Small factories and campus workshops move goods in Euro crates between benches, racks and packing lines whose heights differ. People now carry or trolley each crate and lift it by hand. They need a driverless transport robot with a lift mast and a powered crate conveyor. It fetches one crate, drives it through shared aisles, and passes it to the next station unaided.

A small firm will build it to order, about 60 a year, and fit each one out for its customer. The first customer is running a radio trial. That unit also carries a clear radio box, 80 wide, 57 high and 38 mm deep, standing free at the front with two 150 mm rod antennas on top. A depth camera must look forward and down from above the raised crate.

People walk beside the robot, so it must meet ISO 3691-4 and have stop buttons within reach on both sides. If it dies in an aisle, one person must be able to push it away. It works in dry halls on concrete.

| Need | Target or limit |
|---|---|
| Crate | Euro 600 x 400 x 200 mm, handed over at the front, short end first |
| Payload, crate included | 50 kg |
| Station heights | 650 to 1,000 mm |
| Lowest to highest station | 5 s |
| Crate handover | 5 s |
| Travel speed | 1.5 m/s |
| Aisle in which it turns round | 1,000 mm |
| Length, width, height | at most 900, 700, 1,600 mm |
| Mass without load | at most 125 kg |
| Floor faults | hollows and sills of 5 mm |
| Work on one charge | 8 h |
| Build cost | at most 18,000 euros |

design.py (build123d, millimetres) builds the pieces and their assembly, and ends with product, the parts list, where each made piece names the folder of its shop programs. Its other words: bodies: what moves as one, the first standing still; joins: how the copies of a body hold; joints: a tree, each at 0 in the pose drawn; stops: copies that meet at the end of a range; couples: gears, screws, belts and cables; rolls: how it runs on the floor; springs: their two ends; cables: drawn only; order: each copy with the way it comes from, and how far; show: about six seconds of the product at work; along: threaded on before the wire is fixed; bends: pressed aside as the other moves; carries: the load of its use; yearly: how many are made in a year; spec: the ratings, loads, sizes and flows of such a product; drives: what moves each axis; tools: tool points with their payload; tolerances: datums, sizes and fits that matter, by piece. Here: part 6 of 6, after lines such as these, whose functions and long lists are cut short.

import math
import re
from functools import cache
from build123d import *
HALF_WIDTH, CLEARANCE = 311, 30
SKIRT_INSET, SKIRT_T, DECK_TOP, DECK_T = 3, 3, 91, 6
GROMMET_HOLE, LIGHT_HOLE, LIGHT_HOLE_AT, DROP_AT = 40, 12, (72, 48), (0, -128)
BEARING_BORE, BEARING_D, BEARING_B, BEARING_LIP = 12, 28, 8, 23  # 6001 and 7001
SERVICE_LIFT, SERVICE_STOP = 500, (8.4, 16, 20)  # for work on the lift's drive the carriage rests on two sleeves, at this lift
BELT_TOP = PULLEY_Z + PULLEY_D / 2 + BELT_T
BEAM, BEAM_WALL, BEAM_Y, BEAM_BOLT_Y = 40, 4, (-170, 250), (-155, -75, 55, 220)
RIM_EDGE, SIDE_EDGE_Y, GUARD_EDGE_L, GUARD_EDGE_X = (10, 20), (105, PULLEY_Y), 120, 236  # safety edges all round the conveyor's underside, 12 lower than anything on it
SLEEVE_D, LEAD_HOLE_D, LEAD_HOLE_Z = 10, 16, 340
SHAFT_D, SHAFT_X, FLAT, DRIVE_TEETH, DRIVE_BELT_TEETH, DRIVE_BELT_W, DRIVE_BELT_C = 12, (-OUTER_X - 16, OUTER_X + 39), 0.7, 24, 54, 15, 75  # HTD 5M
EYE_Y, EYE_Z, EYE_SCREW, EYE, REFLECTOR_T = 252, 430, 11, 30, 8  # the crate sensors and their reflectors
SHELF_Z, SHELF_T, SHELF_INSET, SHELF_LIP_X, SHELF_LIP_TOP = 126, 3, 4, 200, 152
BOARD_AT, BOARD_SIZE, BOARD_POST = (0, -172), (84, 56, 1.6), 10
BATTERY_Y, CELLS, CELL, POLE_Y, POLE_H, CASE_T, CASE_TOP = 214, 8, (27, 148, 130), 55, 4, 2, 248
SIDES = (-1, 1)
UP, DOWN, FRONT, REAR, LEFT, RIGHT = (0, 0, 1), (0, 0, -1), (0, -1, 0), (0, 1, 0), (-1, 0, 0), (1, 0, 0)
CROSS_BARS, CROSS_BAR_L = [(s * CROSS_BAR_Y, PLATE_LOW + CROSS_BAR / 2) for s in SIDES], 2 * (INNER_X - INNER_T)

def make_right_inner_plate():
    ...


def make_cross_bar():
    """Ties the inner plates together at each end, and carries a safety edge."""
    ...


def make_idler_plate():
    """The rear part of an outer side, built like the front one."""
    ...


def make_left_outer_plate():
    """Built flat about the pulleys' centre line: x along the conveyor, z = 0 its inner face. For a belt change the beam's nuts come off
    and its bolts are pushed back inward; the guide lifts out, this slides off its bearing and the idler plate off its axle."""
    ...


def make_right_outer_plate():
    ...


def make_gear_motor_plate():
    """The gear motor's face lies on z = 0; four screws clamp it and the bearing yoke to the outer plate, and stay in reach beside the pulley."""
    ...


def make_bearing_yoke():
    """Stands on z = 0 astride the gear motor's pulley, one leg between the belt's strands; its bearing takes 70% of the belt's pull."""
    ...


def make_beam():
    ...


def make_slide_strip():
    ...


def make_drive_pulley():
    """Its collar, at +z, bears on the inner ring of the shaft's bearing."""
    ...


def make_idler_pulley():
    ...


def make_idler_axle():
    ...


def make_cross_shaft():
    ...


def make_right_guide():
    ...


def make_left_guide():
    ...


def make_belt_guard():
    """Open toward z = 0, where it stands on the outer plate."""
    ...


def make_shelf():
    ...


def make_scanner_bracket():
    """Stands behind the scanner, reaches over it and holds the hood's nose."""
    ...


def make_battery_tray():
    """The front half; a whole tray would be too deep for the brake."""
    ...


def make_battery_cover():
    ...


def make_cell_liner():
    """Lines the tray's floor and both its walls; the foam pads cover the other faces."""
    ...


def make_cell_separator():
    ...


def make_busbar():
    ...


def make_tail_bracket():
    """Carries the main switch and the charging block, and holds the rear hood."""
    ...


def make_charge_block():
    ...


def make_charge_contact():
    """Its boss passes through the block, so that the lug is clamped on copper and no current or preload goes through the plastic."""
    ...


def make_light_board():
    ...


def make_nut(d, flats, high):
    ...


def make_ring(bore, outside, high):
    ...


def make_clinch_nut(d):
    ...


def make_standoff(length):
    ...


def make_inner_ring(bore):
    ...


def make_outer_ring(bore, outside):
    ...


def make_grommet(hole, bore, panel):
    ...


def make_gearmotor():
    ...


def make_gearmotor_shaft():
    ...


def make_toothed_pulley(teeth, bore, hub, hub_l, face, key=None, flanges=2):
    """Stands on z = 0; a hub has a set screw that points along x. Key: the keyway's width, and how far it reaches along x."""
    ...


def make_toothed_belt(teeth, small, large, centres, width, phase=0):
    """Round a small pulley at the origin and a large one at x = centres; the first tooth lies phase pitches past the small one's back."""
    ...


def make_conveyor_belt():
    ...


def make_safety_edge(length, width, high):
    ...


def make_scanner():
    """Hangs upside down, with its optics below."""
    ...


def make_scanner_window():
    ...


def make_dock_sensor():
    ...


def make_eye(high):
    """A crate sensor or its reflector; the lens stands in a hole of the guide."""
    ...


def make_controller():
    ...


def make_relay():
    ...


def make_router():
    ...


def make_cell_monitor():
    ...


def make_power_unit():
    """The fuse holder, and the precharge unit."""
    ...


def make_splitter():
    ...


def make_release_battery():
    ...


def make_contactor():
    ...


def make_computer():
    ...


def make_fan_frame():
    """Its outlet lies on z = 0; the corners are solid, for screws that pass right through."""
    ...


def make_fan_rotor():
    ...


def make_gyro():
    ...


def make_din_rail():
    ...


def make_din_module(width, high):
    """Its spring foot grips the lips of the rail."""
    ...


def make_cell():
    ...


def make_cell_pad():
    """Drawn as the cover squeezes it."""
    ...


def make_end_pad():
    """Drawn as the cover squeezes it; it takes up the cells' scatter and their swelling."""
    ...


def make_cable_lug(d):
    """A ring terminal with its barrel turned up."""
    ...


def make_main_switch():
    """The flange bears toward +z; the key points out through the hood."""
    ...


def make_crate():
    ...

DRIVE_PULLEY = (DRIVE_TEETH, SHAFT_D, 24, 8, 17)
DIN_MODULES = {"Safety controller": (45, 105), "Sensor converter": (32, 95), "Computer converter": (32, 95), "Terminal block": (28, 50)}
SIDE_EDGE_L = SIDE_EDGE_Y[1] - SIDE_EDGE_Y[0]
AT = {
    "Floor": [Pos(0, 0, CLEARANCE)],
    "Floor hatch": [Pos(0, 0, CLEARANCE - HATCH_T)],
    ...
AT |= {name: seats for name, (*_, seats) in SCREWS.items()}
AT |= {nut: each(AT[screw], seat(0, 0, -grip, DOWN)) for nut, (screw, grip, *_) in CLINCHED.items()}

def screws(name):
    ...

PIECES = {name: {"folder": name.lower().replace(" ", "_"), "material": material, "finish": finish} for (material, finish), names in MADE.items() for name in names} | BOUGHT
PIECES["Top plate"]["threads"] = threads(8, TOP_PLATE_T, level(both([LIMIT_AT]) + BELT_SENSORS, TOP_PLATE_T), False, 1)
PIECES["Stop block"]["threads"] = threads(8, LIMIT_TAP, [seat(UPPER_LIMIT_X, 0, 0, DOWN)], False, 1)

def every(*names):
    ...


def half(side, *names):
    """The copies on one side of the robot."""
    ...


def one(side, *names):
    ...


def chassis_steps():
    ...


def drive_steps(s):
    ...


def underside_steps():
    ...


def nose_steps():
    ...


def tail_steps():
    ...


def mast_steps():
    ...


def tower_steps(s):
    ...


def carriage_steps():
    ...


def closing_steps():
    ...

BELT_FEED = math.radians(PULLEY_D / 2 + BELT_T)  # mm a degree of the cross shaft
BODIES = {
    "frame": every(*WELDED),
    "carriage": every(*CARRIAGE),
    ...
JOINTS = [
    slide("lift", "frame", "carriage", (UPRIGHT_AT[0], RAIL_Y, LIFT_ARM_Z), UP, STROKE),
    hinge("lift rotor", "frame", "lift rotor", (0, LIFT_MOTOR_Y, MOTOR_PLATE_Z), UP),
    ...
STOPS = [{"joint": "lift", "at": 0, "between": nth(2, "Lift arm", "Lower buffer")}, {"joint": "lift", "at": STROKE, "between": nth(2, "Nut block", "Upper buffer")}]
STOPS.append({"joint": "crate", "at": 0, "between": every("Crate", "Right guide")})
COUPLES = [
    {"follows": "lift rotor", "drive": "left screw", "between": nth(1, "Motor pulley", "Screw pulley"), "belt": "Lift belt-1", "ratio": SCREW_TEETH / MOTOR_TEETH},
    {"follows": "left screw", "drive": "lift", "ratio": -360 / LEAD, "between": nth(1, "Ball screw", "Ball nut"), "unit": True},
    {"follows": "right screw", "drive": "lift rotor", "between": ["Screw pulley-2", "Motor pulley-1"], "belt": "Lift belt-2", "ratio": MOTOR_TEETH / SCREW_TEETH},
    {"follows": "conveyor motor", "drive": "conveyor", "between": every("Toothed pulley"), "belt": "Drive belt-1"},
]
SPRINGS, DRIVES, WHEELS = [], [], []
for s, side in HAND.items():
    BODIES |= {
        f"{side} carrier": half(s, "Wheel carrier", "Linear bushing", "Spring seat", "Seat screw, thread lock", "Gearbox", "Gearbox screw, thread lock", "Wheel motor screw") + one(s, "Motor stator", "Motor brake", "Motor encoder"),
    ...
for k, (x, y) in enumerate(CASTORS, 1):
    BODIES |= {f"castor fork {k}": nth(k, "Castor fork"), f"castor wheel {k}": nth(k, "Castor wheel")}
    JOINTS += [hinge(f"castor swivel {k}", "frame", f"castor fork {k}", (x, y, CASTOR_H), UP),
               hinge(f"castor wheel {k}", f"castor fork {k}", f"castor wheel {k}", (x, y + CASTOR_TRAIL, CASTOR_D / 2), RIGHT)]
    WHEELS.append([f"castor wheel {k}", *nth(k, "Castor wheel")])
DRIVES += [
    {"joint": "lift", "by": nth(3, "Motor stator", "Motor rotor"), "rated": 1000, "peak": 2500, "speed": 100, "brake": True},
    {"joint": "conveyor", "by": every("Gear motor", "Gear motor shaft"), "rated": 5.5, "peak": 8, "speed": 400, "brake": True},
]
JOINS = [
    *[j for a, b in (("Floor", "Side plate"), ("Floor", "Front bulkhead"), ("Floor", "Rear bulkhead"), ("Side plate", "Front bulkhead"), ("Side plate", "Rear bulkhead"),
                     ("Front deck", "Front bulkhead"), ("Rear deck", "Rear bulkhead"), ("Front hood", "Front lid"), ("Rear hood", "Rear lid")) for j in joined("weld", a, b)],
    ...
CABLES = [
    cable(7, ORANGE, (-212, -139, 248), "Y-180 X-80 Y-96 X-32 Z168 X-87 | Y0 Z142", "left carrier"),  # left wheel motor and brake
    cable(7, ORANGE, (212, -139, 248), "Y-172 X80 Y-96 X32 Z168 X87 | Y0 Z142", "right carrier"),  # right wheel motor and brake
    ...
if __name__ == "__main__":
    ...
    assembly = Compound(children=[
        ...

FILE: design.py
        *[at * make_right_inner_plate() for at in AT["Right inner plate"]],  # Right inner plate
        *[at * make_left_outer_plate() for at in AT["Left outer plate"]],  # Left outer plate
        *[at * make_right_outer_plate() for at in AT["Right outer plate"]],  # Right outer plate
        *[at * make_idler_plate() for at in AT["Idler plate"]],  # Idler plate
        *[at * make_cross_bar() for at in AT["Cross bar"]],  # Cross bar
        *[at * make_ring(*SERVICE_STOP) for at in AT["Service stop"]],  # Service stop
        *[at * make_safety_edge(SIDE_EDGE_L, *RIM_EDGE) for at in AT["Side edge"]],  # Side edge
        *[at * make_safety_edge(CROSS_BAR_L, *RIM_EDGE) for at in AT["End edge"]],  # End edge
        *[at * make_safety_edge(GUARD_EDGE_L, *RIM_EDGE) for at in AT["Guard edge"]],  # Guard edge
        *[at * make_beam() for at in AT["Beam"]],  # Beam
        *[at * make_ring(6.4, SLEEVE_D, BEAM - BEAM_WALL) for at in AT["Beam sleeve"]],  # Beam sleeve
        *[at * make_slide_strip() for at in AT["Slide strip"]],  # Slide strip
        *[at * make_left_guide() for at in AT["Left guide"]],  # Left guide
        *[at * make_right_guide() for at in AT["Right guide"]],  # Right guide
        *[at * make_nut(6, 10, 7) for at in AT["Beam nut"]],  # Beam nut
        *[at * make_cross_shaft() for at in AT["Cross shaft"]],  # Cross shaft
        *[at * make_drive_pulley() for at in AT["Drive pulley"]],  # Drive pulley
        *[at * make_inner_ring(BEARING_BORE) for at in AT["Shaft bearing inner ring"]],  # Shaft bearing inner ring
        *[at * make_outer_ring(BEARING_BORE, BEARING_D) for at in AT["Shaft bearing outer ring"]],  # Shaft bearing outer ring
        *[at * make_idler_pulley() for at in AT["Idler pulley"]],  # Idler pulley
        *[at * make_idler_axle() for at in AT["Idler axle"]],  # Idler axle
        *[at * make_inner_ring(BEARING_BORE) for at in AT["Idler bearing inner ring"]],  # Idler bearing inner ring
        *[at * make_outer_ring(BEARING_BORE, BEARING_D) for at in AT["Idler bearing outer ring"]],  # Idler bearing outer ring
        *[at * make_ring(12, 17, 1) for at in AT["Idler shim"]],  # Idler shim
        *[at * make_conveyor_belt() for at in AT["Conveyor belt"]],  # Conveyor belt
        *[at * make_gearmotor() for at in AT["Gear motor"]],  # Gear motor
        *[at * make_gearmotor_shaft() for at in AT["Gear motor shaft"]],  # Gear motor shaft
        *[at * make_gear_motor_plate() for at in AT["Gear motor plate"]],  # Gear motor plate
        *[at * make_bearing_yoke() for at in AT["Bearing yoke"]],  # Bearing yoke
        *[at * make_inner_ring(BEARING_BORE) for at in AT["Yoke bearing inner ring"]],  # Yoke bearing inner ring
        *[at * make_outer_ring(BEARING_BORE, BEARING_D) for at in AT["Yoke bearing outer ring"]],  # Yoke bearing outer ring

        *[at * make_toothed_pulley(*DRIVE_PULLEY) for at in AT["Toothed pulley"]],  # Toothed pulley
        *[at * make_toothed_belt(DRIVE_BELT_TEETH, DRIVE_TEETH, DRIVE_TEETH, DRIVE_BELT_C, DRIVE_BELT_W) for at in AT["Drive belt"]],  # Drive belt
        *[at * make_belt_guard() for at in AT["Belt guard"]],  # Belt guard
        *[at * make_eye(EYE) for at in AT["Crate sensor"]],  # Crate sensor
        *[at * make_eye(REFLECTOR_T) for at in AT["Reflector"]],  # Reflector
        *[at * make_crate() for at in AT["Crate"]],  # Crate
        *[at * make_shelf() for at in AT["Shelf"]],  # Shelf
        *[at * make_standoff(SHELF_Z - DECK_TOP) for at in AT["Shelf post"]],  # Shelf post
        *[at * make_scanner_bracket() for at in AT["Scanner bracket"]],  # Scanner bracket
        *[at * make_scanner() for at in AT["Laser scanner"]],  # Laser scanner
        *[at * make_scanner_window() for at in AT["Scanner window"]],  # Scanner window
        *[at * make_dock_sensor() for at in AT["Docking sensor"]],  # Docking sensor
        *[at * make_computer() for at in AT["Computer"]],  # Computer
        *[at * make_gyro() for at in AT["Gyro"]],  # Gyro
        *[at * make_din_rail() for at in AT["DIN rail"]],  # DIN rail
        *[at * make_din_module(*DIN_MODULES["Safety controller"]) for at in AT["Safety controller"]],  # Safety controller
        *[at * make_din_module(*DIN_MODULES["Sensor converter"]) for at in AT["Sensor converter"]],  # Sensor converter
        *[at * make_din_module(*DIN_MODULES["Computer converter"]) for at in AT["Computer converter"]],  # Computer converter
        *[at * make_din_module(*DIN_MODULES["Terminal block"]) for at in AT["Terminal block"]],  # Terminal block
        *[at * make_ring(3, 4.2, BOARD_POST) for at in AT["Board standoff"]],  # Board standoff
        *[at * make_light_board() for at in AT["Light board"]],  # Light board
        *[at * make_controller() for at in AT["Motor controller"]],  # Motor controller
        *[at * make_relay() for at in AT["Brake release relay"]],  # Brake release relay
        *[at * make_fan_frame() for at in AT["Fan frame"]],  # Fan frame
        *[at * make_fan_rotor() for at in AT["Fan rotor"]],  # Fan rotor
        *[at * make_router() for at in AT["Router"]],  # Router
        *[at * make_battery_tray() for at in AT["Battery tray"]],  # Battery tray
        *[at * make_battery_cover() for at in AT["Battery cover"]],  # Battery cover
        *[at * make_cell_liner() for at in AT["Cell liner"]],  # Cell liner
        *[at * make_cell_separator() for at in AT["Cell separator"]],  # Cell separator
        *[at * make_cell() for at in AT["Battery cell"]],  # Battery cell
        *[at * make_cell_pad() for at in AT["Cell pad"]],  # Cell pad
        *[at * make_end_pad() for at in AT["End pad"]],  # End pad
        *[at * make_busbar() for at in AT["Busbar"]],  # Busbar
        *[at * make_cable_lug(6) for at in AT["Battery lug"]],  # Battery lug
        *[at * make_grommet(LIGHT_HOLE, 8, CASE_T) for at in AT["Battery grommet"]],  # Battery grommet
        *[at * make_cell_monitor() for at in AT["Cell monitor"]],  # Cell monitor
        *[at * make_contactor() for at in AT["Contactor"]],  # Contactor
        *[at * make_power_unit() for at in AT["Fuse holder"]],  # Fuse holder
        *[at * make_power_unit() for at in AT["Precharge unit"]],  # Precharge unit
        *[at * make_release_battery() for at in AT["Release battery"]],  # Release battery
        *[at * make_splitter() for at in AT["Power splitter"]],  # Power splitter
        *[at * make_tail_bracket() for at in AT["Tail bracket"]],  # Tail bracket
        *[at * make_main_switch() for at in AT["Main switch"]],  # Main switch
        *[at * make_nut(4, 7, 5) for at in AT["Main switch nut"]],  # Main switch nut
        *[at * make_charge_block() for at in AT["Charge block"]],  # Charge block
        *[at * make_charge_contact() for at in AT["Charge contact"]],  # Charge contact
        *[at * make_cable_lug(5) for at in AT["Charge lug"]],  # Charge lug
        *screws("Castor screw, thread lock"),  # Castor screw, thread lock
        *screws("Hatch screw"),  # Hatch screw
        *screws("Side clip screw"),  # Side clip screw
        *screws("Top clip screw, thread lock"),  # Top clip screw, thread lock
        *screws("Service lid screw"),  # Service lid screw
        *screws("Bumper screw, thread lock"),  # Bumper screw, thread lock
        *screws("Top plate screw"),  # Top plate screw
        *screws("Hood screw"),  # Hood screw
        *screws("Nose screw"),  # Nose screw
        *screws("Tail screw"),  # Tail screw
        *screws("Tag bracket screw"),  # Tag bracket screw
        *screws("Radio box screw"),  # Radio box screw
        *screws("Gearbox screw, thread lock"),  # Gearbox screw, thread lock
        *screws("Wheel motor screw"),  # Wheel motor screw
        *screws("Wheel screw, thread lock"),  # Wheel screw, thread lock
        *screws("Seat screw, thread lock"),  # Seat screw, thread lock
        *screws("Shaft foot screw, thread lock"),  # Shaft foot screw, thread lock
        *screws("Shaft head screw, thread lock"),  # Shaft head screw, thread lock
        *screws("Guide foot screw, thread lock"),  # Guide foot screw, thread lock
        *screws("Guide head screw, thread lock"),  # Guide head screw, thread lock
        *screws("Preload screw"),  # Preload screw
        *screws("Upright screw"),  # Upright screw
        *screws("Top block screw"),  # Top block screw
        *screws("Stop block screw"),  # Stop block screw
        *screws("Rail screw"),  # Rail screw
        *screws("Lift arm screw"),  # Lift arm screw
        *screws("Chain end screw, thread lock"),  # Chain end screw, thread lock
        *screws("Anchor screw"),  # Anchor screw
        *screws("Ball nut screw"),  # Ball nut screw
        *screws("Nut block screw"),  # Nut block screw
        *screws("Housing screw"),  # Housing screw
        *screws("Screw pulley set screw, thread lock"),  # Screw pulley set screw, thread lock
        *screws("Motor pulley screw, thread lock"),  # Motor pulley screw, thread lock
        *screws("Lift motor screw"),  # Lift motor screw
        *screws("Motor post screw"),  # Motor post screw
        *screws("Motor plate screw"),  # Motor plate screw
        *screws("Draw screw"),  # Draw screw
        *screws("Channel top screw"),  # Channel top screw
        *screws("Channel screw"),  # Channel screw
        *screws("Channel foot screw, thread lock"),  # Channel foot screw, thread lock
        *screws("Cap screw"),  # Cap screw
        *screws("Cladding screw"),  # Cladding screw
        *screws("Ear screw"),  # Ear screw
        *screws("Post screw"),  # Post screw
        *screws("Bridge screw"),  # Bridge screw
        *screws("Camera bracket screw"),  # Camera bracket screw
        *screws("Camera screw"),  # Camera screw
        *screws("Cheek foot screw"),  # Cheek foot screw
        *screws("Cheek screw"),  # Cheek screw
        *screws("Junction box screw"),  # Junction box screw
        *screws("Conveyor foot screw, thread lock"),  # Conveyor foot screw, thread lock
        *screws("Beam bolt"),  # Beam bolt
        *screws("Cross bar screw, thread lock"),  # Cross bar screw, thread lock
        *screws("Service stop screw"),  # Service stop screw
        *screws("Slide screw, thread lock"),  # Slide screw, thread lock
        *screws("Drive pulley set screw, thread lock"),  # Drive pulley set screw, thread lock
        *screws("Toothed pulley set screw, thread lock"),  # Toothed pulley set screw, thread lock
        *screws("Idler jack screw, thread lock"),  # Idler jack screw, thread lock
        *screws("Gear motor screw, thread lock"),  # Gear motor screw, thread lock
        *screws("Take-up screw"),  # Take-up screw
        *screws("Guard screw, thread lock"),  # Guard screw, thread lock
        *screws("Crate sensor screw"),  # Crate sensor screw
        *screws("Shelf screw"),  # Shelf screw
        *screws("Shelf post screw"),  # Shelf post screw
        *screws("Scanner bracket screw"),  # Scanner bracket screw
        *screws("Scanner screw"),  # Scanner screw
        *screws("Docking sensor screw"),  # Docking sensor screw
        *screws("Tail sensor screw"),  # Tail sensor screw
        *screws("Shelf unit screw"),  # Shelf unit screw
        *screws("DIN rail screw"),  # DIN rail screw
        *screws("Board screw"),  # Board screw
        *screws("Wall unit screw"),  # Wall unit screw
        *screws("Fan screw, thread lock"),  # Fan screw, thread lock
        *screws("Battery case screw"),  # Battery case screw
        *screws("Pole screw"),  # Pole screw
        *screws("Cell monitor screw"),  # Cell monitor screw
        *screws("Power unit screw"),  # Power unit screw
        *screws("Tail bracket screw"),  # Tail bracket screw
        *screws("Main switch screw"),  # Main switch screw
        *screws("Charge block screw"),  # Charge block screw
        *screws("Charge contact screw"),  # Charge contact screw
        *[at * make_clinch_nut(4) for at in AT["Hatch nut"]],  # Hatch nut
        *[at * make_clinch_nut(4) for at in AT["Hood nut"]],  # Hood nut
        *[at * make_clinch_nut(4) for at in AT["Wall unit nut"]],  # Wall unit nut
        *[at * make_clinch_nut(4) for at in AT["Fan nut"]],  # Fan nut
        *[at * make_clinch_nut(4) for at in AT["Ear nut"]],  # Ear nut
        *[at * make_clinch_nut(5) for at in AT["Shelf nut"]],  # Shelf nut
        *[at * make_clinch_nut(4) for at in AT["Nose nut"]],  # Nose nut
        *[at * make_clinch_nut(4) for at in AT["Tail nut"]],  # Tail nut
        *[at * make_clinch_nut(4) for at in AT["Lid nut"]],  # Lid nut
        *[at * make_clinch_nut(4) for at in AT["Cladding nut"]],  # Cladding nut
        *[at * make_clinch_nut(4) for at in AT["Tower cap nut"]],  # Tower cap nut
        *[at * make_clinch_nut(4) for at in AT["Shelf unit nut"]],  # Shelf unit nut
        *[at * make_clinch_nut(4) for at in AT["DIN rail nut"]],  # DIN rail nut
        *[at * make_clinch_nut(4) for at in AT["Cell monitor nut"]],  # Cell monitor nut
    ])

product = {
    "name": "Autonomous transport robot with lift mast and crate conveyor",
    "yearly": 60,
    "pieces": PIECES,
    "bodies": BODIES,
    "joins": JOINS,
    "joints": JOINTS,
    "stops": STOPS,
    "bends": [[*one(s, "Slot brush"), copy] for s in SIDES for copy in one(s, "Lift arm") + half(s, "Cheek screw")],  # the arm, with the screws in it
    "couples": COUPLES,
    "springs": SPRINGS,
    "drives": DRIVES,
    "rolls": {"along": list(FRONT), "wheels": WHEELS},
    "tools": [{"on": "Slide strip-2", "at": [0, 0, BELT_TOP], "payload_kg": 50}],
    "tolerances": {
        "Cross shaft": {"features": [{"at": [SHAFT_D / 2, 0, 0], "size": "js5"}]},  # for lightly loaded bearings on a turning shaft
    },
    "carries": [{"on": every("Beam"), "newtons": 500}],
    # Battery, 25.6 V 40 Ah: plus through the 60 A fuse and the main switch to the splitter, minus through the cell monitor (100 A); 10 mm2.
    # Charging, 29.2 V 20 A: the outer tail contacts go to the monitor's charge port, which stays dead until the pilot contact between them
    #   meets the charger's; from there plus goes on through the 60 A fuse, and minus through the monitor, to the cells; 6 mm2.
    # Drive rail, 25.6 V 60 A: splitter, two contactors in series (100 A), terminals, then 2 x 2.5 mm2 to each motor controller (15 A, 40 A peak).
    #   The first contactor closes, the precharge unit fills the controllers' capacitors through 10 ohm (2.6 A, 0.3 s), then the second closes.
    #   The controllers, from the left: left wheel, lift, right wheel. The 200 W motors take 10 A, 28 A at peak. Each controller feeds its motor
    #   and brake by the orange cable and reads its encoder by the green one; the lift's also reads the upper end sensor. The conveyor's gear
    #   motor (3 A) has its controller built in, and reads both crate sensors; it is fed through the right energy chain (4 x 0.75 mm2) and
    #   commanded through the left one (10 x 0.14 mm2); both end in the junction box.
    # Logic rail, 25.6 V 10 A, tapped before the contactors: it feeds the two converters.
    #   24 V 2.5 A (1.9 A taken): safety controller, laser scanner, contactor coils, fan, light board (floor lights and three lamps), and the logic
    #     of all four motor controllers, so that encoders and sensors stay alive through every stop.
    #   12 V 5 A: computer (camera, gyro and both docking sensors hang on it), router (tower antennas) and, over its Ethernet cable, the radio box.
    #   The fan runs whenever the main switch is on; about 20 m3/h keep the nose, with its 65 W, within 8 K of the hall.
    # Brake release, 25.6 V 2 A from the monitor's auxiliary output, which has a reserve after the battery's cut-off. It passes through the release
    #   battery, which it keeps full and which takes over when it fails: only while the drive rail is off
    #   and the button on the left tower is held, its relay opens both wheel brakes, and the robot can be pushed. The safety controller reads the
    #   relay's mirror contacts, and takes no reset and lets no motor run while they show it closed. The lift's brake stays shut.
    # Protective stop (ISO 3691-4): the scanner's two outputs and the bumper go to the safety controller. The motors brake the robot at 1.1 m/s2
    #   under its watch (safe stop 2), the contactors stay closed, and 2 s after the way is clear the robot drives on by itself. Laden, at 160 kg,
    #   that takes 176 N; with both wheels in a hollow of 5 the springs still press with 562 N, so a friction of 0.32 is enough.
    # Speed: the safety controller reads the second output of all three encoders and both lower end sensors. It switches the scanner's field with
    #   speed: 1.6 m at 1.5 m/s (1.02 braking and a tenth more, 0.18 response, 0.10 scanner, 0.15 for toes under the skirt), 0.3 m at the 0.15 m/s
    #   of docking. It allows 0.3 m/s with the lift raised, and 0.15 m/s in reverse or at the tail in a turn, from which the robot stops within
    #   18 mm, inside the bumper's overtravel.
    # Lift: under 150 it comes down at a safely limited 20 mm/s; any safety edge stops it within 1 mm and sends it up again. The edges of each end
    #   lie in series with that end's 8k2 resistor. The safety controller counts both belt sensors' pulses, one to 1.25 mm, against the motor's
    #   encoder: if a screw lags or runs on by two pulses, it closes the brake, which holds the carriage through the other belt.
    # Emergency stop: both buttons, on two channels each, or a broken limit. The motors brake for 1.5 s at most (safe stop 1); then their torque goes
    #   off, both contactors drop and the spring brakes close. Only this stop latches: the reset button on the tail brings the drive rail back.
    "cables": CABLES,
    "order": [*chassis_steps(), *drive_steps(-1), *drive_steps(1), *underside_steps(), *nose_steps(), *mast_steps(), *tail_steps(),
              *tower_steps(-1), *tower_steps(1), *carriage_steps(), *closing_steps()],
    "show": [
        {"light": True, "seconds": 0.4},
        {"move": {"roll": 600}, "seconds": 1.6},
        {"move": {"lift": 560}, "seconds": 2},
        {"move": {"conveyor": 220 / BELT_FEED, "crate": 220}, "seconds": 1.2},
        {"move": {"conveyor": 0, "crate": 0}, "seconds": 1},
        {"move": {"lift": 0}, "seconds": 1.5},
    ],
    "spec": {"size": [2 * HALF_WIDTH, 800, 1450], "grams": 102000, "volts": 25.6, "watts": 110, "run_hours": 8, "ip": 20},
}
